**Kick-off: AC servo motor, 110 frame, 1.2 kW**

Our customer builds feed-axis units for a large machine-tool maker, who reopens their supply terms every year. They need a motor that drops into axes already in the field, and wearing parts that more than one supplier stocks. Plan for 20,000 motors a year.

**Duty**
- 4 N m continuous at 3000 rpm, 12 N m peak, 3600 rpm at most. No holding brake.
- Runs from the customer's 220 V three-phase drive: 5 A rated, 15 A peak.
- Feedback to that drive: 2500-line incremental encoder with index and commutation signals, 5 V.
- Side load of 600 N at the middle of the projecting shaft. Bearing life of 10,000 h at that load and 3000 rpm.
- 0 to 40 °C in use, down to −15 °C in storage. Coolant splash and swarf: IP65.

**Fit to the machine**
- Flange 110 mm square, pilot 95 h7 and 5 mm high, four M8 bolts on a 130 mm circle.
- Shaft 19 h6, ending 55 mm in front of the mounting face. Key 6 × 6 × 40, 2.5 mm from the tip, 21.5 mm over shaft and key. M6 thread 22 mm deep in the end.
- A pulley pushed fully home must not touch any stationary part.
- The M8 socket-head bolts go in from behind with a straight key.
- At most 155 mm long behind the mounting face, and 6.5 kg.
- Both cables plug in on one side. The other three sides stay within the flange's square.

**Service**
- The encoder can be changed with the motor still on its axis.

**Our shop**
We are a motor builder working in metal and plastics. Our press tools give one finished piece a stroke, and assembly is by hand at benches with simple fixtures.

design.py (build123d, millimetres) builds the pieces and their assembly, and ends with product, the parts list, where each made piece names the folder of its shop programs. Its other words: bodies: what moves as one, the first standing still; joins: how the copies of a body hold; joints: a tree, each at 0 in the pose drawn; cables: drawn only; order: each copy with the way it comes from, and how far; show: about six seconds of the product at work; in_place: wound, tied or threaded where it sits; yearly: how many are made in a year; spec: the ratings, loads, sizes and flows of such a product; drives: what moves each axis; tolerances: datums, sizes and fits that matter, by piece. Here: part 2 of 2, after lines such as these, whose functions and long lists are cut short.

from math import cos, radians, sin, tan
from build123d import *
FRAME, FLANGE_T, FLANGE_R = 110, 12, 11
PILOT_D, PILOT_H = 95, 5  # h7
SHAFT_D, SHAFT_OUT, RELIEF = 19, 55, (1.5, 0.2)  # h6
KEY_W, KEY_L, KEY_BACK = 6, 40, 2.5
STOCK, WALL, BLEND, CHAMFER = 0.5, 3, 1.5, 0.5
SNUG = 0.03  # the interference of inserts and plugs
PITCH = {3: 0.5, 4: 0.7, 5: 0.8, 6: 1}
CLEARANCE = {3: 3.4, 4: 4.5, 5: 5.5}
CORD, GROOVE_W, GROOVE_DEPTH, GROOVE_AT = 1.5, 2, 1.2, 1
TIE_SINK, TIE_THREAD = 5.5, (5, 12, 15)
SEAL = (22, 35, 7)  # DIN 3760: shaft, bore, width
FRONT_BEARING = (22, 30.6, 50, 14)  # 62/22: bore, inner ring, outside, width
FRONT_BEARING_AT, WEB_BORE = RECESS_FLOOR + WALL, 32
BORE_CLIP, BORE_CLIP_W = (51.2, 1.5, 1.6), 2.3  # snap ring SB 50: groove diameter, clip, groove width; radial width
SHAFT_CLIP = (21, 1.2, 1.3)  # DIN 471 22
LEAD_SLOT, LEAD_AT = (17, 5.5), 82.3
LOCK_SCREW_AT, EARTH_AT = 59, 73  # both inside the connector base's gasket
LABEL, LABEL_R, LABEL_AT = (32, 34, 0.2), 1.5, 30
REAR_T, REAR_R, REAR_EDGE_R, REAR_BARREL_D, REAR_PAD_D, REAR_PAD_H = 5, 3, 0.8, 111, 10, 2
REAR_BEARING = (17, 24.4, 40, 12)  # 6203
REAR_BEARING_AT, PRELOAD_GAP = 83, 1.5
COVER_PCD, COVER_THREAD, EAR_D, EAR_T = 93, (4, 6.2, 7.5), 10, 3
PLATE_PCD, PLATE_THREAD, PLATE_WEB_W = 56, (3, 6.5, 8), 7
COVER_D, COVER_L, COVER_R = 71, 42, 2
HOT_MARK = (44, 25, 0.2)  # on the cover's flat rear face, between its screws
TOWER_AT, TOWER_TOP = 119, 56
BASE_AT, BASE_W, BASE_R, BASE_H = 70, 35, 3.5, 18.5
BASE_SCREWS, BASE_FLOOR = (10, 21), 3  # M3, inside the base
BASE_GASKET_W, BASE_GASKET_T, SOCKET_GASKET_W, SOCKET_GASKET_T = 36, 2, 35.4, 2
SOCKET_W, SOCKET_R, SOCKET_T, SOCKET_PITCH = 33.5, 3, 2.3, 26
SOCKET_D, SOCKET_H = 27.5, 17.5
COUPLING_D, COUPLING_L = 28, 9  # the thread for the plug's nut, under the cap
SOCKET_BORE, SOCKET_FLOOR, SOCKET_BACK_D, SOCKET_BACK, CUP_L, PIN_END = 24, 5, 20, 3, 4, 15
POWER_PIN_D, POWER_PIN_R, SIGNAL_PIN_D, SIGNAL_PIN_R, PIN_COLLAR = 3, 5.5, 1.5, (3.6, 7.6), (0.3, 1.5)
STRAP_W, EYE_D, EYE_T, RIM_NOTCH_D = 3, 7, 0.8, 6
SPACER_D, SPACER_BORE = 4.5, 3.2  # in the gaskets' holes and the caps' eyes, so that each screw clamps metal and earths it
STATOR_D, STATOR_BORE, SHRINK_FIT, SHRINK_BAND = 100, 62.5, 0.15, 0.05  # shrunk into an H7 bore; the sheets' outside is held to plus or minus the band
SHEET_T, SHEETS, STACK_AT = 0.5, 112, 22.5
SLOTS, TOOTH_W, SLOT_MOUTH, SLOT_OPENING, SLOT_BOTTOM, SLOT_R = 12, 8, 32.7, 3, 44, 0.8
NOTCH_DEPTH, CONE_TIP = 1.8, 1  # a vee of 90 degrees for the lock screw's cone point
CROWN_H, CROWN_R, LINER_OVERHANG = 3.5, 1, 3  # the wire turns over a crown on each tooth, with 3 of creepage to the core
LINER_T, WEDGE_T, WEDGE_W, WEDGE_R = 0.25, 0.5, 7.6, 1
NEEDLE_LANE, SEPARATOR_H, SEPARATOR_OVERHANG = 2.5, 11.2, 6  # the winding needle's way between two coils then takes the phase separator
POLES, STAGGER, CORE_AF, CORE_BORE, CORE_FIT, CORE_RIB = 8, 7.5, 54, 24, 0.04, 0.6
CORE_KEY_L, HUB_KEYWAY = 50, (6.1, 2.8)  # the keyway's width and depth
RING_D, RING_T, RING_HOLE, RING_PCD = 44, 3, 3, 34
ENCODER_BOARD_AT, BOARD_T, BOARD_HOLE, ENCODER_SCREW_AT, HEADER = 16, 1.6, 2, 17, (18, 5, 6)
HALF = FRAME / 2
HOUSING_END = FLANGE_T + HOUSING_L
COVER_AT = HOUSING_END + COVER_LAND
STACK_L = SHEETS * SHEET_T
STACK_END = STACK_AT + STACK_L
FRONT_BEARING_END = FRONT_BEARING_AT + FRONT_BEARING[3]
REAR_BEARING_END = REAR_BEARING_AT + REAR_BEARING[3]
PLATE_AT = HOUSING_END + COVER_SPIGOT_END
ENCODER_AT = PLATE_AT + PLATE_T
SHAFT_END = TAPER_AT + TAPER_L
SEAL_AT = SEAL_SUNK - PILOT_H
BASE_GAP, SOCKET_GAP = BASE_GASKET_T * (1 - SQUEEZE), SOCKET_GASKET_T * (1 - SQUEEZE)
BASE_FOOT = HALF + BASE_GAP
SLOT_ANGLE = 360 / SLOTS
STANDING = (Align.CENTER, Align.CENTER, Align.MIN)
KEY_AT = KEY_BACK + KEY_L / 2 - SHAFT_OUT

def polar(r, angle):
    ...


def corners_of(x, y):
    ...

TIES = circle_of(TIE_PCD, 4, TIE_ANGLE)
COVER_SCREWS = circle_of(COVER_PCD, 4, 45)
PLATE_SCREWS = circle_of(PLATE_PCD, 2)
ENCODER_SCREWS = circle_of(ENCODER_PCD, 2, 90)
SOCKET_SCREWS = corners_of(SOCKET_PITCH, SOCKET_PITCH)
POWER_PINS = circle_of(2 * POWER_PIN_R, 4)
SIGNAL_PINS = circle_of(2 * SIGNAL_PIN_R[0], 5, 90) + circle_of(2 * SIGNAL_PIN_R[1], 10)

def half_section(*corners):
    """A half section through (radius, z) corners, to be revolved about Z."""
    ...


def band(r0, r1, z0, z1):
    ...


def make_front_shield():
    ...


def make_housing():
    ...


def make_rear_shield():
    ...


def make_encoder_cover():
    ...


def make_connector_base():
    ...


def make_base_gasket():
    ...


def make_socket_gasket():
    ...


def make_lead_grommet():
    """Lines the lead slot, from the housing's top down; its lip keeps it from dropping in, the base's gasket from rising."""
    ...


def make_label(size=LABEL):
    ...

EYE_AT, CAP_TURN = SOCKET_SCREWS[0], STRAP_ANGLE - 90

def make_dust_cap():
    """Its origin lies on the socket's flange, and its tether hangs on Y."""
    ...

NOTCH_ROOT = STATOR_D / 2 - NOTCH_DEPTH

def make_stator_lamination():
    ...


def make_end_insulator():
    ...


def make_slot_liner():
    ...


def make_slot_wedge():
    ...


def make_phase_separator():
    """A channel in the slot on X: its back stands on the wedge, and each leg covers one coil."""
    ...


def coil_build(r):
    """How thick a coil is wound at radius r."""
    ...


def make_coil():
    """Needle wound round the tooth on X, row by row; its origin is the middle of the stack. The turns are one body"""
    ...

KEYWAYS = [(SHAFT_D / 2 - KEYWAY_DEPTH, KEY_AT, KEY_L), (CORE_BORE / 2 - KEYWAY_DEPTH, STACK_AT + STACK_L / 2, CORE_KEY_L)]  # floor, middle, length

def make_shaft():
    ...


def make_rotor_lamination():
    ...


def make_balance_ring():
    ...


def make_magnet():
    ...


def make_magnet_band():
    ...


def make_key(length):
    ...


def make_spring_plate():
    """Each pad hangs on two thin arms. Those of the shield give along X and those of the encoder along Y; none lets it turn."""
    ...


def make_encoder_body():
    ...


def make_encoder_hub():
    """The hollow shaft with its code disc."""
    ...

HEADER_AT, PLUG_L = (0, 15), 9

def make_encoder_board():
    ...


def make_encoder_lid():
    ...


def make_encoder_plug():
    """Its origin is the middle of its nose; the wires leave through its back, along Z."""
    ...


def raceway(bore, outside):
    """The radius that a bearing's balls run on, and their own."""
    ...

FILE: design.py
def make_bearing_inner(bore, land, outside, width):
    track, ball = raceway(bore, outside)
    with BuildPart() as ring:
        revolve(half_section((bore / 2, 0.3), (bore / 2 + 0.3, 0), (land / 2, 0), (land / 2, width), (bore / 2 + 0.3, width), (bore / 2, width - 0.3)), Axis.Z)
        with Locations((0, 0, width / 2)):
            Torus(track, ball + 0.03, mode=Mode.SUBTRACT)
    return ring.part


def make_bearing_outer(bore, land, outside, width):
    """The outer ring with its two seals and its balls."""
    (track, ball), r, lip, inside = raceway(bore, outside), outside / 2, land / 2 + 0.3, (outside + bore - land) / 2
    side = [(r, 0.3), (r - 0.3, 0), (inside, 0), (inside, 0.3), (lip, 0.3), (lip, 1.1), (inside, 1.1)]
    with BuildPart() as ring:
        revolve(half_section(*side, *[(u, width - z) for u, z in side[::-1]]), Axis.Z)
        with Locations((0, 0, width / 2)):
            Torus(track, ball)
    return ring.part


def make_circlip(outside, bore, thickness, lug_r, lug_d):
    with BuildPart() as clip:
        with BuildSketch():
            Circle(outside / 2)
            Circle(bore / 2, mode=Mode.SUBTRACT)
            with GridLocations(lug_d + 2, 0, 2, 1) as ends:
                lugs = [at * Pos(0, lug_r) for at in ends.local_locations]
            with Locations(*lugs):
                Circle(lug_d / 2)
                Circle(1, mode=Mode.SUBTRACT)
            Rectangle(2.4, outside, align=(Align.CENTER, Align.MIN), mode=Mode.SUBTRACT)
        extrude(amount=thickness)
    return clip.part


def make_bore_circlip():
    with BuildPart() as clip:
        with BuildSketch():
            Circle(BORE_CLIP[0] / 2)
            Circle(BORE_CLIP[0] / 2 - BORE_CLIP_W, mode=Mode.SUBTRACT)
            Rectangle(6, BORE_CLIP[0], align=(Align.CENTER, Align.MIN), mode=Mode.SUBTRACT)
        extrude(amount=BORE_CLIP[1])
    return clip.part


WAVE_T, WAVE_PRESS = 0.5, 0.1  # three waves, about 100 N


def make_wave_washer():
    rise = (PRELOAD_GAP + 2 * WAVE_PRESS - WAVE_T) / 2
    rims = [Edge.make_spline([Vector(*polar(r, a), rise * (1 + cos(radians(3 * a)))) for a in range(0, 360, 15)], periodic=True) for r in (16.5, REAR_BEARING[2] / 2 - 0.5)]
    with BuildPart() as washer:
        add(Solid.extrude(Face.make_surface_from_curves(*rims), (0, 0, WAVE_T)))
    return washer.part


def make_shaft_seal():
    lip, r, w = SEAL[0] / 2, SEAL[1] / 2, SEAL[2]
    with BuildPart() as seal:
        revolve(half_section((r + 0.1, 0, 0.4), (r + 0.1, w - 1), (r - 0.4, w), (r - 1.6, w), (r - 1.6, 3.2), (lip + 2.4, 3.2), (lip + 2.4, w - 1), (lip + 0.8, w - 1), (lip - 0.15, w - 2.5),
                             (lip + 0.7, 2), (lip, 0.6), (lip + 0.4, 0.3), (lip + 2.4, 0.3), (lip + 2.8, 1.8), (r - 2.7, 1.8), (r - 2.4, 0)), Axis.Z)
    return seal.part


def make_o_ring(bore):
    with BuildPart() as ring:
        Torus((bore + CORD) / 2, CORD / 2)
    return ring.part


def make_socket_shell():
    """Its origin, like that of its insert and pins, is the underside of its flange."""
    top = SOCKET_T + SOCKET_H
    with BuildPart() as shell:
        with BuildSketch():
            RectangleRounded(SOCKET_W, SOCKET_W, SOCKET_R)
            Circle(SOCKET_BACK_D / 2, mode=Mode.SUBTRACT)
            with Locations(*SOCKET_SCREWS):
                Circle(CLEARANCE[3] / 2, mode=Mode.SUBTRACT)
        extrude(amount=SOCKET_T)
        chamfer(shell.faces().sort_by(Axis.Z)[-1].outer_wire().edges(), 0.4)
        revolve(half_section((SOCKET_BORE / 2, SOCKET_T), (SOCKET_D / 2, SOCKET_T), (SOCKET_D / 2, top - COUPLING_L), (COUPLING_D / 2, top - COUPLING_L),
                             (COUPLING_D / 2, top - CHAMFER), (COUPLING_D / 2 - CHAMFER, top), (SOCKET_BORE / 2, top)), Axis.Z)
        with Locations((SOCKET_BORE / 2, 0, SOCKET_FLOOR)):  # polarising key
            Box(2, 2, top - SOCKET_FLOOR - 2, align=STANDING)
    return shell.part


def make_socket_insert(pins, pin_d):
    back, front = (SOCKET_BACK_D + SNUG) / 2, SOCKET_BORE / 2
    with BuildPart() as insert:
        revolve(half_section((0, -SOCKET_BACK), (back, -SOCKET_BACK), (back, SOCKET_T), (front, SOCKET_T), (front, SOCKET_FLOOR), (0, SOCKET_FLOOR)), Axis.Z)
        with Locations(*pins):
            Hole(pin_d / 2)
            Cylinder(pin_d / 2 + PIN_COLLAR[0], PIN_COLLAR[1], align=STANDING, mode=Mode.SUBTRACT)
    return insert.part


def make_pin(d):
    """A contact with its solder cup below and a collar that holds it in the insert."""
    cup = -SOCKET_BACK - CUP_L
    with BuildPart() as pin:
        revolve(half_section((0, -SOCKET_BACK - 1), (d / 3, -SOCKET_BACK - 1), (d / 3, cup), (d / 2, cup), (d / 2, PIN_END, d / 3), (0, PIN_END)), Axis.Z)
        Cylinder(d / 2 + PIN_COLLAR[0], PIN_COLLAR[1], align=STANDING)
    return pin.part


def make_spacer(length):
    with BuildPart() as spacer:
        revolve(band(SPACER_BORE / 2, SPACER_D / 2, 0, length), Axis.Z)
    return spacer.part


LUG_T, LUG_L = 0.8, 10


def make_earth_lug():
    with BuildPart() as lug:
        with BuildSketch():
            Circle(4)
            Rectangle(LUG_L, 3, align=(Align.MAX, Align.CENTER))
            Circle(4.3 / 2, mode=Mode.SUBTRACT)
        extrude(amount=LUG_T)
        with BuildSketch(Plane.YZ.offset(-LUG_L)):
            with Locations((0, 1.8)):
                Circle(1.7)
                Circle(0.9, mode=Mode.SUBTRACT)
        extrude(amount=4.5)
    return lug.part


CAP_HEADS = {3: (5.5, 2.5), 4: (7, 3), 5: (8.5, 4)}  # ISO 4762: head, key
PAN_HEADS = {3: (5.6, 2.4), 4: (8, 3.1)}  # ISO 7045: head, height


def shank(size, length, head, washer):
    """The half section of a screw from its tip to its head, with a captive washer of that thickness."""
    tip = washer - length
    under = [(head / 2 + 0.15, 0), (head / 2 + 0.15, washer - 0.2), (head / 2 - 0.5, washer - 0.2), (head / 2 - 0.5, washer)] if washer else []
    return [(0, tip), (size * 0.38, tip), (size / 2, tip + size * 0.12), (size / 2, 0), *under, (head / 2, washer)]


def make_cap_screw(size, length, washer=0):
    head, key = CAP_HEADS[size]
    top = washer + size
    with BuildPart() as screw:
        revolve(half_section(*shank(size, length, head, washer), (head / 2, top - size / 10), (head / 2 - size / 12, top), (0, top)), Axis.Z)
        with BuildSketch(Plane.XY.offset(top)):
            RegularPolygon(key / 2, 6, major_radius=False)
        extrude(amount=-size * 0.55, mode=Mode.SUBTRACT)
    return screw.part


def make_pan_screw(size, length, washer=0):
    head, height = PAN_HEADS[size]
    top = washer + height
    with BuildPart() as screw:
        revolve(half_section(*shank(size, length, head, washer), (head / 2, top, height * 0.6), (0, top)), Axis.Z)
        with BuildSketch(Plane.XY.offset(top)):
            Rectangle(size, size / 4)
            Rectangle(size / 4, size)
        extrude(amount=-height * 0.55, mode=Mode.SUBTRACT)
    return screw.part


def make_set_screw(size, length):
    with BuildPart() as screw:
        revolve(half_section((0, -length), (CONE_TIP / 2, -length), (size / 2, (size - CONE_TIP) / 2 - length), (size / 2, 0), (0, 0)), Axis.Z)
        with BuildSketch():
            RegularPolygon(size / 4, 6, major_radius=False)
        extrude(amount=-size * 0.58, mode=Mode.SUBTRACT)
    return screw.part


# ======================================================================== assembly
AXIS = Plane((0, 0, HALF), x_dir=(0, 1, 0), z_dir=(1, 0, 0)).location
OVER = Rot(0, 180, 0)


def on_axis(x, at=(0, 0), angle=0):
    """A place x behind the mounting face."""
    return AXIS * Pos(*at, x) * Rot(0, 0, angle)


def on_top(x, height, at=(0, 0)):
    """An upright place, height above the axis."""
    return Pos(x + at[0], at[1], HALF + height)


SOCKET_SEATS = [(BASE_AT, BASE_FOOT + BASE_H), (TOWER_AT, TOWER_TOP)]
POWER_AT, SIGNAL_AT = [(x, height + SOCKET_GAP) for x, height in SOCKET_SEATS]
RING_AT = GROOVE_AT + GROOVE_W / 2
MIDDLE = STACK_AT + STACK_L / 2
PLUG_AT = ENCODER_AT + ENCODER_BOARD_AT + BOARD_T + 1
TIE_WASHER, SMALL_WASHER = 1.2, 0.8

if __name__ == "__main__":
    stator_sheet, rotor_sheet, insulator, liner, wedge, coil = make_stator_lamination(), make_rotor_lamination(), make_end_insulator(), make_slot_liner(), make_slot_wedge(), make_coil()
    magnet, balance_ring, shield_ring, socket_gasket, dust_cap = make_magnet(), make_balance_ring(), make_o_ring(98), make_socket_gasket(), make_dust_cap()
    socket_shell, power_pin, signal_pin = make_socket_shell(), make_pin(POWER_PIN_D), make_pin(SIGNAL_PIN_D)
    front_screw, rear_screw, cover_screw, base_screw = make_cap_screw(5, 16), make_cap_screw(5, 16, TIE_WASHER), make_cap_screw(4, 8), make_cap_screw(3, 10, SMALL_WASHER)
    power_screw, socket_screw, plate_screw = make_pan_screw(3, 10, SMALL_WASHER), make_pan_screw(3, 10), make_pan_screw(3, 5)
    separator, base_spacer, socket_spacer = make_phase_separator(), make_spacer(BASE_GAP), make_spacer(SOCKET_GAP)
    assembly = Compound(children=[
        on_axis(FLANGE_T) * make_housing(),  # Housing-1
        on_axis(0) * make_front_shield(),  # Front shield-1
        on_axis(HOUSING_END) * make_rear_shield(),  # Rear shield-1
        on_axis(COVER_AT) * make_encoder_cover(),  # Encoder cover-1
        on_top(BASE_AT, BASE_FOOT) * make_connector_base(),  # Connector base-1
        on_top(LABEL_AT, HALF) * make_label(),  # Label-1
        on_axis(COVER_AT + COVER_L) * make_label(HOT_MARK),  # Hot mark-1
        *[on_axis(STACK_AT + k * SHEET_T) * stator_sheet for k in range(SHEETS)],  # Stator lamination
        *[place * insulator for place in (on_axis(STACK_AT) * OVER, on_axis(STACK_END))],  # End insulator
        *[on_axis(STACK_AT - LINER_OVERHANG, angle=(k + 0.5) * SLOT_ANGLE) * liner for k in range(SLOTS)],  # Slot liner
        *[on_axis(MIDDLE, angle=(k + 0.5) * SLOT_ANGLE) * Plane.YZ.offset(SLOT_MOUTH + LINER_T).location * wedge for k in range(SLOTS)],  # Slot wedge
        *[on_axis(MIDDLE, angle=k * SLOT_ANGLE) * coil for k in range(SLOTS)],  # Coil
        *[on_axis(STACK_AT - SEPARATOR_OVERHANG, angle=(k + 0.5) * SLOT_ANGLE) * separator for k in range(SLOTS)],  # Phase separator
        on_top(LOCK_SCREW_AT, NOTCH_ROOT + CONE_TIP / 2 + 6) * make_set_screw(4, 6),  # Lock screw-1
        on_axis(0) * make_shaft(),  # Shaft-1
        on_axis(KEY_AT, (KEYWAYS[0][0], 0)) * make_key(KEY_L),  # Output key-1
        on_axis(MIDDLE, (KEYWAYS[1][0], 0)) * make_key(CORE_KEY_L),  # Core key-1
        *[on_axis(STACK_AT + k * SHEET_T) * rotor_sheet for k in range(SHEETS // 2)],  # Rotor lamination
        *[on_axis(MIDDLE + (k + 1) * SHEET_T) * Rot(180, 0, 0) * rotor_sheet for k in range(SHEETS // 2)],  # Rotor lamination
        *[on_axis(x) * balance_ring for x in (STACK_AT - RING_T, STACK_END)],  # Balance ring
        *[on_axis(x, angle=side * STAGGER / 2 + k * 360 / POLES) * magnet for x, side in ((STACK_AT, 1), (MIDDLE, -1)) for k in range(POLES)],  # Magnet
        on_axis(STACK_AT) * make_magnet_band(),  # Magnet band-1
        on_axis(FRONT_BEARING_AT) * make_bearing_inner(*FRONT_BEARING),  # Front bearing inner-1
        on_axis(FRONT_BEARING_AT) * make_bearing_outer(*FRONT_BEARING),  # Front bearing outer-1
        on_axis(REAR_BEARING_AT) * make_bearing_inner(*REAR_BEARING),  # Rear bearing inner-1
        on_axis(REAR_BEARING_AT) * make_bearing_outer(*REAR_BEARING),  # Rear bearing outer-1
        on_axis(FRONT_BEARING_END) * make_bore_circlip(),  # Bore circlip-1
        on_axis(FRONT_BEARING_AT - SHAFT_CLIP[1]) * make_circlip(26.2, SHAFT_CLIP[0], SHAFT_CLIP[1], 12.4, 4),  # Shaft circlip-1
        on_axis(REAR_BEARING_END - WAVE_PRESS) * make_wave_washer(),  # Wave washer-1
        on_axis(SEAL_AT) * make_shaft_seal(),  # Shaft seal-1
        *[on_axis(x) * shield_ring for x in (FLANGE_T + RING_AT, HOUSING_END - RING_AT)],  # Shield O-ring
        on_axis(COVER_AT + RING_AT) * make_o_ring(62),  # Cover O-ring-1
        *[on_axis(TIE_SINK, at) * OVER * front_screw for at in TIES],  # Front screw
        *[on_axis(HOUSING_END + REAR_T + REAR_PAD_H, at) * rear_screw for at in TIES],  # Rear screw
        *[on_axis(COVER_AT + EAR_T, at) * cover_screw for at in COVER_SCREWS],  # Cover screw
        on_axis(PLATE_AT) * make_spring_plate(),  # Spring plate-1
        on_axis(ENCODER_AT) * make_encoder_body(),  # Encoder body-1
        on_axis(ENCODER_AT) * make_encoder_hub(),  # Encoder hub-1
        on_axis(ENCODER_AT) * make_encoder_board(),  # Encoder board-1
        on_axis(ENCODER_AT) * make_encoder_lid(),  # Encoder lid-1
        on_axis(PLUG_AT, HEADER_AT) * make_encoder_plug(),  # Encoder plug-1
        on_axis(ENCODER_AT + ENCODER_SCREW_AT) * make_cap_screw(4, 12),  # Taper screw-1
        *[on_axis(PLATE_AT, at) * OVER * plate_screw for at in ENCODER_SCREWS],  # Plate screw
        *[on_axis(ENCODER_AT, at) * plate_screw for at in PLATE_SCREWS],  # Plate screw
        on_top(LEAD_AT, HALF) * make_lead_grommet(),  # Lead grommet-1
        on_top(BASE_AT, (HALF + BASE_FOOT - BASE_GASKET_T) / 2) * make_base_gasket(),  # Base gasket-1
        *[on_top(BASE_AT, HALF, at) * base_spacer for at in corners_of(*BASE_SCREWS)],  # Base spacer
        *[on_top(BASE_AT, BASE_FOOT + BASE_FLOOR, at) * base_screw for at in corners_of(*BASE_SCREWS)],  # Base screw
        on_top(EARTH_AT, HALF) * make_earth_lug(),  # Earth lug-1
        on_top(EARTH_AT, HALF + LUG_T) * make_pan_screw(4, 6, 1),  # Earth screw-1
        *[on_top(x, height + (SOCKET_GAP - SOCKET_GASKET_T) / 2) * socket_gasket for x, height in SOCKET_SEATS],  # Socket gasket
        *[on_top(x, height, at) * socket_spacer for x, height in SOCKET_SEATS for at in SOCKET_SCREWS],  # Socket spacer
        on_top(*POWER_AT) * socket_shell,  # Power socket-1
        on_top(*POWER_AT) * make_socket_insert(POWER_PINS, POWER_PIN_D),  # Power insert-1
        *[on_top(*POWER_AT, at) * power_pin for at in POWER_PINS],  # Power pin
        on_top(*SIGNAL_AT) * socket_shell,  # Encoder socket-1
        on_top(*SIGNAL_AT) * make_socket_insert(SIGNAL_PINS, SIGNAL_PIN_D),  # Signal insert-1
        *[on_top(*SIGNAL_AT, at) * signal_pin for at in SIGNAL_PINS],  # Signal pin
        *[on_top(POWER_AT[0], POWER_AT[1] + SOCKET_T, at) * power_screw for at in SOCKET_SCREWS if at != EYE_AT],  # Power socket screw
        *[on_top(SIGNAL_AT[0], SIGNAL_AT[1] + SOCKET_T, at) * socket_screw for at in SOCKET_SCREWS if at != EYE_AT],  # Socket screw
        *[on_top(x, height + SOCKET_T) * Rot(0, 0, CAP_TURN) * dust_cap for x, height in (POWER_AT, SIGNAL_AT)],  # Dust cap
        *[on_top(x, height + SOCKET_T, EYE_AT) * make_spacer(EYE_T) for x, height in (POWER_AT, SIGNAL_AT)],  # Eye spacer
        *[on_top(x, height + SOCKET_T + EYE_T, EYE_AT) * socket_screw for x, height in (POWER_AT, SIGNAL_AT)],  # Socket screw
    ])


def names(piece, count, first=1):
    return [f"{piece}-{k}" for k in range(first, first + count)]


def point(x, at=(0, 0)):
    """The place of a point (across, up) x behind the mounting face."""
    return [x, at[0], HALF + at[1]]


def made(folder, material, finish, **more):
    return {"folder": folder, "material": material, "finish": finish, **more}


def bought(name, material, finish, **more):
    return {"bought": name, "material": material, "finish": finish, **more}


def male(size, length):
    return [{"male": True, "d": size, "pitch": PITCH[size], "from": [0, 0, 0], "to": [0, 0, -length]}]


def put(copies, way, travel):
    return {"put": [copies] if isinstance(copies, str) else copies, "from": way, "travel": travel}


def radial(angle):
    return [0, *polar(1, angle)]


def coil_link(first, last, r, d=1.6):
    """A sleeved link over the rear end turns, from the coil on one tooth to that on another."""
    crown, start, end = STACK_END + CROWN_H + coil_build(r), first * SLOT_ANGLE + 2, last * SLOT_ANGLE - 2
    steps = round((end - start) / 12)
    angles = [start + (end - start) * k / steps for k in range(steps + 1)]
    return {"d": d, "finish": "white plastic", "through": [["frame", point(crown + (0 if a in (angles[0], angles[-1]) else d), polar(r, a)), radial(a + 90)] for a in angles]}


def lead(finish, d, *way):
    """A smooth cable through the points of way."""
    headings = [list((Vector(after) - Vector(before)).normalized()) for before, after in zip(way[:1] + way, way[1:] + way[-1:])]
    return {"d": d, "finish": finish, "through": [["frame", at, heading] for at, heading in zip(way, headings)]}


def service_loop(places, pin):
    """A lead's way through (rearward, across, up) in the connector base to its cup; with 60 of lead the socket lies turned over beside the base, where its cups are soldered and sleeved."""
    return [point(BASE_AT + x, (y, z)) for x, y, z in [*places, (*POWER_PINS[pin], POWER_CUPS)]]


def phase_lead(finish, side, loop, pin):
    """From the coil on that side of the top tooth, up through the grommet."""
    rise = [point(LEAD_RISES_AT, (side * y, z)) for y, z in (COIL_EXIT if side else COIL_EXIT[1:])]
    return lead(finish, LEAD_D, *rise, *service_loop(loop, pin))


def signal_core(pin):
    """From the end of the harness's sheath to a cup of the encoder socket."""
    return lead("white plastic", CORE_D, *[point(TOWER_AT + spread * pin[0], (spread * pin[1], z)) for spread, z in ((0.2, SHEATH_END), (0.3, SHEATH_END + 3), (0.9, SIGNAL_CUPS - 3), (1, SIGNAL_CUPS))])


def plug_core(way, pin):
    """From the back of the encoder's plug, where the ways are 1 apart, down into the sheath."""
    back, across, up = PLUG_AT + PLUG_L, way - (len(SIGNAL_PINS) - 1) / 2, HEADER_AT[1]
    bend, (x, y) = HARNESS_AT - back, (0.2 * v for v in pin)
    arc = [point(back + out, (across, up - bend + high)) for high, out in (polar(bend, a) for a in range(0, 91, 30))]
    drop = up - bend - HARNESS_LOOP[0][1]
    fan = [point(HARNESS_AT + x * share, (across + (y - across) * share, up - bend - drop * k / 5)) for k, share in enumerate((0.07, 0.33, 0.67, 0.93, 1), 1)]
    return lead("white plastic", CORE_D, *arc, *fan)


FRONT, REAR, UP = [-1, 0, 0], [1, 0, 0], [0, 0, 1]
STATOR_SHEETS, ROTOR_SHEETS, MAGNETS = names("Stator lamination", SHEETS), names("Rotor lamination", SHEETS), names("Magnet", 2 * POLES)
COILS, LINERS, WEDGES, SEPARATORS = [names(piece, SLOTS) for piece in ("Coil", "Slot liner", "Slot wedge", "Phase separator")]
POWER_CONTACTS, SIGNAL_CONTACTS = names("Power pin", len(POWER_PINS)), names("Signal pin", len(SIGNAL_PINS))
GASKETS = {"Base gasket-1": names("Base spacer", 4), "Socket gasket-1": names("Socket spacer", 4), "Socket gasket-2": names("Socket spacer", 4, 5)}
ENCODER = "hollow shaft encoder 48 mm, 2500 lines with U V W, 9 mm taper with M5 jacking thread, recessed hub, 5 V 0.2 A, rated to 105 C"
POWER_SOCKET, SIGNAL_SOCKET = "round flange socket, size 28, screw coupling, 4 pins, 500 V 25 A, IP65", "round flange socket, size 28, screw coupling, 15 pins, 5 A, IP65"
OUTPUT_BEARING = "deep groove ball bearing 62/22-2RS, 22x50x14"
BLACK = "#2b2b2d paint"
POWER_CUPS, SIGNAL_CUPS = [height - SOCKET_BACK - CUP_L for _, height in (POWER_AT, SIGNAL_AT)]
LEAD_D, LEAD_RISES_AT, COIL_EXIT = 1.6, LEAD_AT + 0.6, [(15.2, 42), (12.3, 44.4), (9.2, 46.3), (6.5, 48.8), (5, 52), (4.8, 56)]
HARNESS_D, CORE_D, HARNESS_R, SHEATH_END, HARNESS_AT = 4, 0.7, 28, 40, 133.5
HARNESS_LOOP = [(0, 2), (0, -3), (2, -10), (7, -15), (14, -17), (21, -15), (26, -10), (HARNESS_R, -3)]  # slack behind the encoder, to plug it in with the cover off
HARNESS_RISE = [(132.5, 8), (129.5, 22), (125.5, 36), (122, 50), (120, 63)]  # round the encoder to the tower

product = {
    "name": "AC servo motor, 110 frame, 1.2 kW",
    "yearly": 20000,
    "pieces": {
        "Housing": made("housing", "aluminium 6063-T6", BLACK),
        "Front shield": made("front_shield", "aluminium A380", "aluminium", inside=BLACK),  # coated black but for its turned faces
        "Rear shield": made("rear_shield", "aluminium A380", BLACK),
        "Encoder cover": made("encoder_cover", "aluminium A380", BLACK),
        "Connector base": made("connector_base", "aluminium A380", BLACK),
        "Shaft": made("shaft", "steel C45", "steel"),
        "Stator lamination": made("stator_lamination", "electrical steel M400-50A", "steel"),
        "Rotor lamination": made("rotor_lamination", "electrical steel M400-50A", "steel"),
        "Balance ring": made("balance_ring", "brass C260", "brass"),
        "End insulator": made("end_insulator", "PBT-GF30 V0", "#e8dfc4 plastic"),
        "Slot wedge": made("slot_wedge", "PET", "white plastic"),
        "Spring plate": made("spring_plate", "stainless spring steel 301", "stainless steel"),
        "Base gasket": made("base_gasket", "rubber NBR", "black rubber"),
        "Socket gasket": made("socket_gasket", "rubber NBR", "black rubber"),
        "Lead grommet": made("lead_grommet", "silicone", "black rubber"),
        "Dust cap": made("dust_cap", "TPE", "#232a33 plastic"),
        "Label": made("label", "PET", "#e4e6e8 plastic"),
        "Hot mark": bought("hot-surface label ISO 7010 W017, 44x25x0.2, printed with the cooling time", "PET", "yellow plastic"),
        "Coil": bought("enamelled copper winding wire 0.95 mm, class F, 36 turns, 220 V 5 A", "copper", "copper", grams=36),
        "Slot liner": bought("creased aramid slot liner 0.25 mm, class F", "aramid paper", "#efe6c8 plastic", grams=0.6),
        "Phase separator": bought("creased aramid phase separator 0.25 mm, class F", "aramid paper", "#efe6c8 plastic", grams=0.4),
        "Magnet": bought("NdFeB N38UH loaf magnet 20.6 x 28 x 3.5, nickel plated", "sintered NdFeB", "nickel", grams=12),
        "Magnet band": bought("glass fibre banding tape with epoxy, 0.25 mm", "glass fibre", "#8a8550 plastic", grams=5),
        "Output key": bought("parallel key DIN 6885 A 6x6x40", "steel", "steel"),
        "Core key": bought("parallel key DIN 6885 A 6x6x50", "steel", "steel"),
        "Front bearing inner": bought(OUTPUT_BEARING, "bearing steel 100Cr6", "steel", grams=35),
        "Front bearing outer": bought(OUTPUT_BEARING, "bearing steel 100Cr6", "steel", grams=85),
        "Rear bearing inner": {"bought": "BEARING 6203"},
        "Rear bearing outer": {"bought": "BEARING 6203"},
        "Bore circlip": bought("circlip for bores, snap ring SB 50x1.5", "spring steel", "blackened steel", flexible=True),
        "Shaft circlip": bought("circlip DIN 471 22x1.2", "spring steel", "blackened steel", flexible=True),
        "Wave washer": bought("bearing preload wave washer 33x39x0.5, free height 3", "spring steel", "blackened steel", flexible=True),
        "Shaft seal": bought("radial shaft seal DIN 3760 AS 22x35x7", "rubber FKM", "#4f7064 rubber", grams=8),
        "Shield O-ring": {"bought": "ORING 98x1.5", "material": "rubber NBR"},
        "Cover O-ring": {"bought": "ORING 62x1.5", "material": "rubber NBR"},
        "Encoder body": bought(ENCODER, "aluminium", "aluminium", grams=75,
                               threads=[{"male": False, "d": 3, "pitch": PITCH[3], "from": [*at, 0], "to": [*at, PLATE_THREAD[1]]} for at in ENCODER_SCREWS]),
        "Encoder hub": bought(ENCODER, "stainless steel", "stainless steel", grams=25),
        "Encoder board": bought(ENCODER, "FR4", "#1d6b3c plastic", grams=10),
        "Encoder lid": bought(ENCODER, "PBT-GF30", "black plastic", grams=6),
        "Encoder plug": bought("keyed crimp plug, 15 ways, 1 mm pitch", "PA6", "white plastic", grams=1),
        "Power socket": bought(POWER_SOCKET, "zinc", BLACK),
        "Power insert": bought(POWER_SOCKET, "PBT-GF30 V0", "black plastic"),
        "Power pin": bought(POWER_SOCKET, "brass", "gold"),
        "Encoder socket": bought(SIGNAL_SOCKET, "zinc", BLACK),
        "Signal insert": bought(SIGNAL_SOCKET, "PBT-GF30 V0", "black plastic"),
        "Signal pin": bought(SIGNAL_SOCKET, "brass", "gold"),
        "Eye spacer": bought("spacer ring 3.2x4.5x0.8", "brass", "nickel"),
        "Base spacer": bought("spacer ring 3.2x4.5x1.5", "brass", "nickel"),
        "Socket spacer": bought("spacer ring 3.2x4.5x1.5", "brass", "nickel"),
        "Earth lug": bought("ring terminal M4, 1 mm2", "copper", "tin"),
        "Earth screw": bought("pan head screw M4x6 with captive toothed washer", "steel", "zinc steel", threads=male(4, 6 - 1)),
        "Front screw": {"bought": "ISO4762 M5x16 with locking patch", "finish": "blackened steel"},
        "Rear screw": bought("socket cap screw M5x16 with captive spring washer", "steel", "blackened steel", threads=male(5, 16 - TIE_WASHER)),
        "Cover screw": {"bought": "ISO4762 M4x8 with locking patch", "finish": "blackened steel"},
        "Base screw": bought("socket cap screw M3x10 with captive toothed washer", "steel", "zinc steel", threads=male(3, 10 - SMALL_WASHER)),  # they also earth the base
        "Taper screw": {"bought": "ISO4762 M4x12 with locking patch"},
        "Plate screw": {"bought": "ISO7045 M3x5 with locking patch"},
        "Lock screw": bought("cone point set screw ISO 4027 M4x6 with locking patch", "steel", "blackened steel", threads=male(4, 6 - (4 - CONE_TIP) / 2)),
        "Power socket screw": bought("pan head screw M3x10 with captive toothed washer", "steel", "blackened steel", threads=male(3, 10 - SMALL_WASHER)),  # they also earth the shell
        "Socket screw": {"bought": "ISO7045 M3x10 with locking patch", "finish": "blackened steel"},
    },
    "bodies": {
        "frame": ["Housing-1"],
        "rotor": ["Shaft-1", "Output key-1", "Core key-1", *ROTOR_SHEETS, *names("Balance ring", 2), *MAGNETS, "Magnet band-1",
                  "Front bearing inner-1", "Rear bearing inner-1", "Shaft circlip-1", "Encoder hub-1", "Taper screw-1"],
    },
    "joints": [{"name": "shaft", "type": "hinge", "on": "frame", "moves": "rotor", "at": point(0), "axis": REAR}],
    "drives": [{"joint": "shaft", "by": ["Coil-1", "Magnet-1"], "rated": 4, "peak": 12, "speed": 3600 * 6, "brake": False}],  # 3000 rpm rated, 3600 at most
    "joins": [
        *[[sheet, "Housing-1", "press"] for sheet in STATOR_SHEETS],  # shrunk in as one stack, with the housing at 180 C
        *[[sheet, "Shaft-1", "press"] for sheet in ROTOR_SHEETS + names("Balance ring", 2)],
        # The stacks are bonded, and the wound stator is varnished.
        *[[a, b, "glue"] for stack in (STATOR_SHEETS, ROTOR_SHEETS) for a, b in zip(stack, stack[1:])],
        ["Balance ring-1", ROTOR_SHEETS[0], "glue"], ["Balance ring-2", ROTOR_SHEETS[-1], "glue"],
        ["End insulator-1", STATOR_SHEETS[0], "glue"], ["End insulator-2", STATOR_SHEETS[-1], "glue"],
        *[[coil, end, "tie"] for coil in COILS for end in names("End insulator", 2)],
        *[[liner, other, "glue"] for liner, coil, wedge in zip(LINERS, COILS, WEDGES) for other in (coil, wedge)],
        *[[separator, wedge, "glue"] for separator, wedge in zip(SEPARATORS, WEDGES)],
        *[[magnet, ROTOR_SHEETS[SHEETS // 4 + k // POLES * SHEETS // 2], "glue"] for k, magnet in enumerate(MAGNETS)],  # each is bonded to its whole half stack
        *[["Magnet band-1", magnet, "tie"] for magnet in MAGNETS],
        ["Output key-1", "Shaft-1", "press"], ["Core key-1", "Shaft-1", "press"],
        ["Front bearing inner-1", "Shaft-1", "press"], ["Rear bearing inner-1", "Shaft-1", "press"],
        ["Bore circlip-1", "Front shield-1", "snap"], ["Shaft circlip-1", "Shaft-1", "snap"],
        ["Shaft seal-1", "Front shield-1", "press"], ["Lead grommet-1", "Housing-1", "press"],
        # Inserts, board and lid come fixed in their bought units, whichever way their makers fix them
        ["Power insert-1", "Power socket-1", "press"], ["Signal insert-1", "Encoder socket-1", "press"],
        ["Encoder board-1", "Encoder body-1", "press"], ["Encoder lid-1", "Encoder body-1", "press"],
        ["Encoder plug-1", "Encoder board-1", "press"],  # held by its contacts and a friction lock
        ["Dust cap-1", "Power socket-1", "press"], ["Dust cap-2", "Encoder socket-1", "press"],
        *[[spacer, gasket, "press"] for gasket, spacers in GASKETS.items() for spacer in spacers],
        ["Label-1", "Housing-1", "glue"], ["Hot mark-1", "Encoder cover-1", "glue"],
    ],

    # Supply, all from the separate drive, which is fused, limits the current and stops the motor:
    #   power socket: pin 1 earth, pins 2, 3, 4 phases U, V, W; 220 V, 5 A rated, 15 A peak; ETFE leads of 0.75 mm2.
    #   Each phase runs through four coils in series to the star point: 144 turns, 1.1 ohm and 54 V per 1000 rpm between lines.
    #   encoder socket: pin 1 shield, 2 and 3 the 5 V rail (0.2 A), 4 to 15 the pairs A, B, Z, U, V, W; one shielded harness to the keyed plug.
    "cables": [
        phase_lead("red plastic", 1, [(11.5, 6.5, 62), (7, 10, 65.5), (-0.5, 11, 65.5), (-7.5, 9, 64.5), (-12, 1.5, 64), (-11, -5.5, 71), (-4.5, -12, 72), (4, -13.5, 67.5), (8, -10, 64.5), (8.5, -4.5, 65)], 0),
        phase_lead("yellow plastic", 0, [(13, 2, 62.5), (10, 7, 68), (3.5, 11.5, 67.5), (-3, 13, 65), (-8.5, 10.5, 65.5), (-10.5, 4.5, 65.5), (-9.5, 0, 65), (-6.5, -3, 65), (-2.5, -4.5, 67)], 3),
        phase_lead("blue plastic", -1, [(12, -6, 64), (12.5, -2, 69), (12, 5, 70.5), (8, 10, 71), (2, 12.5, 72.5), (-3.5, 13, 70), (-6.5, 11, 67.5), (-7.5, 7.5, 66), (-7, 3.5, 66.5)], 2),
        lead("#7fb51e plastic", LEAD_D, *[point(EARTH_AT - LUG_L + x, (0, HALF + 1.8)) for x in (2, 0)],
             *service_loop([(-10, -0.5, 58), (-12, -2, 59.5), (-13, -4.5, 62), (-12, -6.5, 64.5), (-6.5, -10, 69), (0.5, -9, 67.5), (7, -3.5, 60.5), (8, 3, 60), (5, 7, 64)], 1)),
        *[coil_link(first + 3 * k, first + 3 * k + 3, r) for first, r in ((2, 40.5), (3, 38.3), (4, 36.1)) for k in range(3)],
        *[coil_link(first, first + 1, 34.1) for first in (11, 12)],
        *[plug_core(way, pin) for way, pin in enumerate(sorted(SIGNAL_PINS, key=lambda pin: pin[1]))],
        lead("black rubber", HARNESS_D, *[point(HARNESS_AT, at) for at in HARNESS_LOOP], *[point(x, polar(HARNESS_R, a)) for x, a in HARNESS_RISE],
             *[point(TOWER_AT, at) for at in ((7, 28), (2.3, 33.2), (0, SHEATH_END))]),
        *[signal_core(pin) for pin in SIGNAL_PINS],
    ],
    "order": [
        {"group": "stator", "steps": [
            {"put": STATOR_SHEETS[:1]}, *[put(sheet, REAR, 5) for sheet in STATOR_SHEETS[1:]],
            put("End insulator-1", FRONT, 10), put("End insulator-2", REAR, 10), put(LINERS, REAR, 70),
            {"put": COILS, "in_place": "wound"}, put(WEDGES, REAR, 70), put(SEPARATORS, REAR, 80)]},
        {"group": "rotor", "steps": [
            {"put": ["Shaft-1"]}, put("Balance ring-1", REAR, 100), put("Core key-1", radial(0), 10),
            # The sheets go on as two bonded half stacks
            *[put(sheet, REAR, SHAFT_END - STACK_AT - k * SHEET_T + 2) for k, sheet in enumerate(ROTOR_SHEETS)], put("Balance ring-2", REAR, 40),
            *[put(magnet, radial((1 if k < POLES else -1) * STAGGER / 2 + k * 360 / POLES), 10) for k, magnet in enumerate(MAGNETS)],
            {"put": ["Magnet band-1"], "in_place": "wound"}, put(["Rear bearing inner-1", "Rear bearing outer-1"], REAR, 40)]},
        {"group": "front end", "steps": [
            {"put": ["Front shield-1"]}, put(["Front bearing inner-1", "Front bearing outer-1"], REAR, 25), put("Bore circlip-1", REAR, 10), put("Shield O-ring-1", REAR, 15),
            put("@rotor", REAR, 80), put("Shaft circlip-1", FRONT, 65), put("Shaft seal-1", FRONT, 65)]},
        {"group": "rear end", "steps": [
            {"put": ["Rear shield-1"]}, put("Wave washer-1", FRONT, 20), put("Shield O-ring-2", FRONT, 15), put("Cover O-ring-1", REAR, 10)]},
        {"group": "encoder", "steps": [
            {"put": ["Encoder body-1", "Encoder hub-1", "Encoder board-1", "Encoder lid-1"]}, put("Spring plate-1", FRONT, 10), put(names("Plate screw", 2), FRONT, 10)]},
        *[{"group": f"{gasket} with spacers", "steps": [{"put": [gasket]}, put(spacers, UP, 5)]} for gasket, spacers in GASKETS.items()],
        {"group": "cover", "steps": [
            {"put": ["Encoder cover-1"]}, put("@Socket gasket-2 with spacers", UP, 10), put(["Encoder socket-1", "Signal insert-1", *SIGNAL_CONTACTS], UP, 15), put(names("Socket screw", 3), UP, 30)]},
        # A mandrel in its slot openings clocks the stator to the housing's flats; the lock screw follows when all is cool.
        {"put": ["Housing-1"]}, put("@stator", FRONT, 80), put("Lock screw-1", UP, 10), put("Lead grommet-1", UP, 10),
        put("@front end", FRONT, 110), put(names("Front screw", 4), FRONT, 25),
        put("@rear end", REAR, 40), put(names("Rear screw", 4), REAR, 25),
        put("Earth lug-1", UP, 10), put("Earth screw-1", UP, 10), put("@Base gasket-1 with spacers", UP, 10), put("Connector base-1", UP, 10), put(names("Base screw", 4), UP, 30),
        put("@Socket gasket-1 with spacers", UP, 10), put(["Power socket-1", "Power insert-1", *POWER_CONTACTS], UP, 15), put(names("Power socket screw", 3), UP, 30),
        put("@encoder", REAR, 25), put(names("Plate screw", 2, 3), REAR, 35),
        # Direct current holds the rotor while the hub is turned on its taper to the index and the edge of U; the screw then locks it.
        put("Taper screw-1", REAR, 30), put("Encoder plug-1", REAR, 12),
        put("@cover", REAR, 40), put(names("Cover screw", 4), REAR, 15),
        put(names("Dust cap", 2), UP, 25), put(names("Eye spacer", 2), UP, 25), put(names("Socket screw", 2, 4), UP, 30), put("Output key-1", radial(0), 10), put("Label-1", UP, 5), put("Hot mark-1", REAR, 5),
    ],
    "tolerances": {
        "Shaft": {"features": [{"at": [0, SHAFT_D / 2, KEY_AT], "size": "h6"}]},
        "Front shield": {"features": [{"at": [PILOT_D / 2, 0, -PILOT_H / 2], "size": "h7"}]},
        "Stator lamination": {"features": [{"at": [(STATOR_D + SHRINK_FIT) / 2, 0, SHEET_T / 2], "size": [-SHRINK_BAND, SHRINK_BAND]}]},
    },
    "show": [{"move": {"shaft": 180}, "seconds": 1}, {"move": {"shaft": -90}, "seconds": 1}, {"move": {"shaft": 1350}, "seconds": 3, "steady": True}, {"move": {"shaft": 1440}, "seconds": 1}],
    "spec": {
        "grams": 5500, "size": [None, FRAME, None], "volts": 220, "watts": 1200, "ip": 65,
        "mates": [["Front shield-1", "PCD 130"], ["Shaft-1", "M6"]],
        "loads": [{"joint": "shaft", "newton_metres": 12}, {"on": "Shaft-1", "newtons": 600, "way": [0, 0, -1], "at": point(-SHAFT_OUT / 2)}],
    },
}
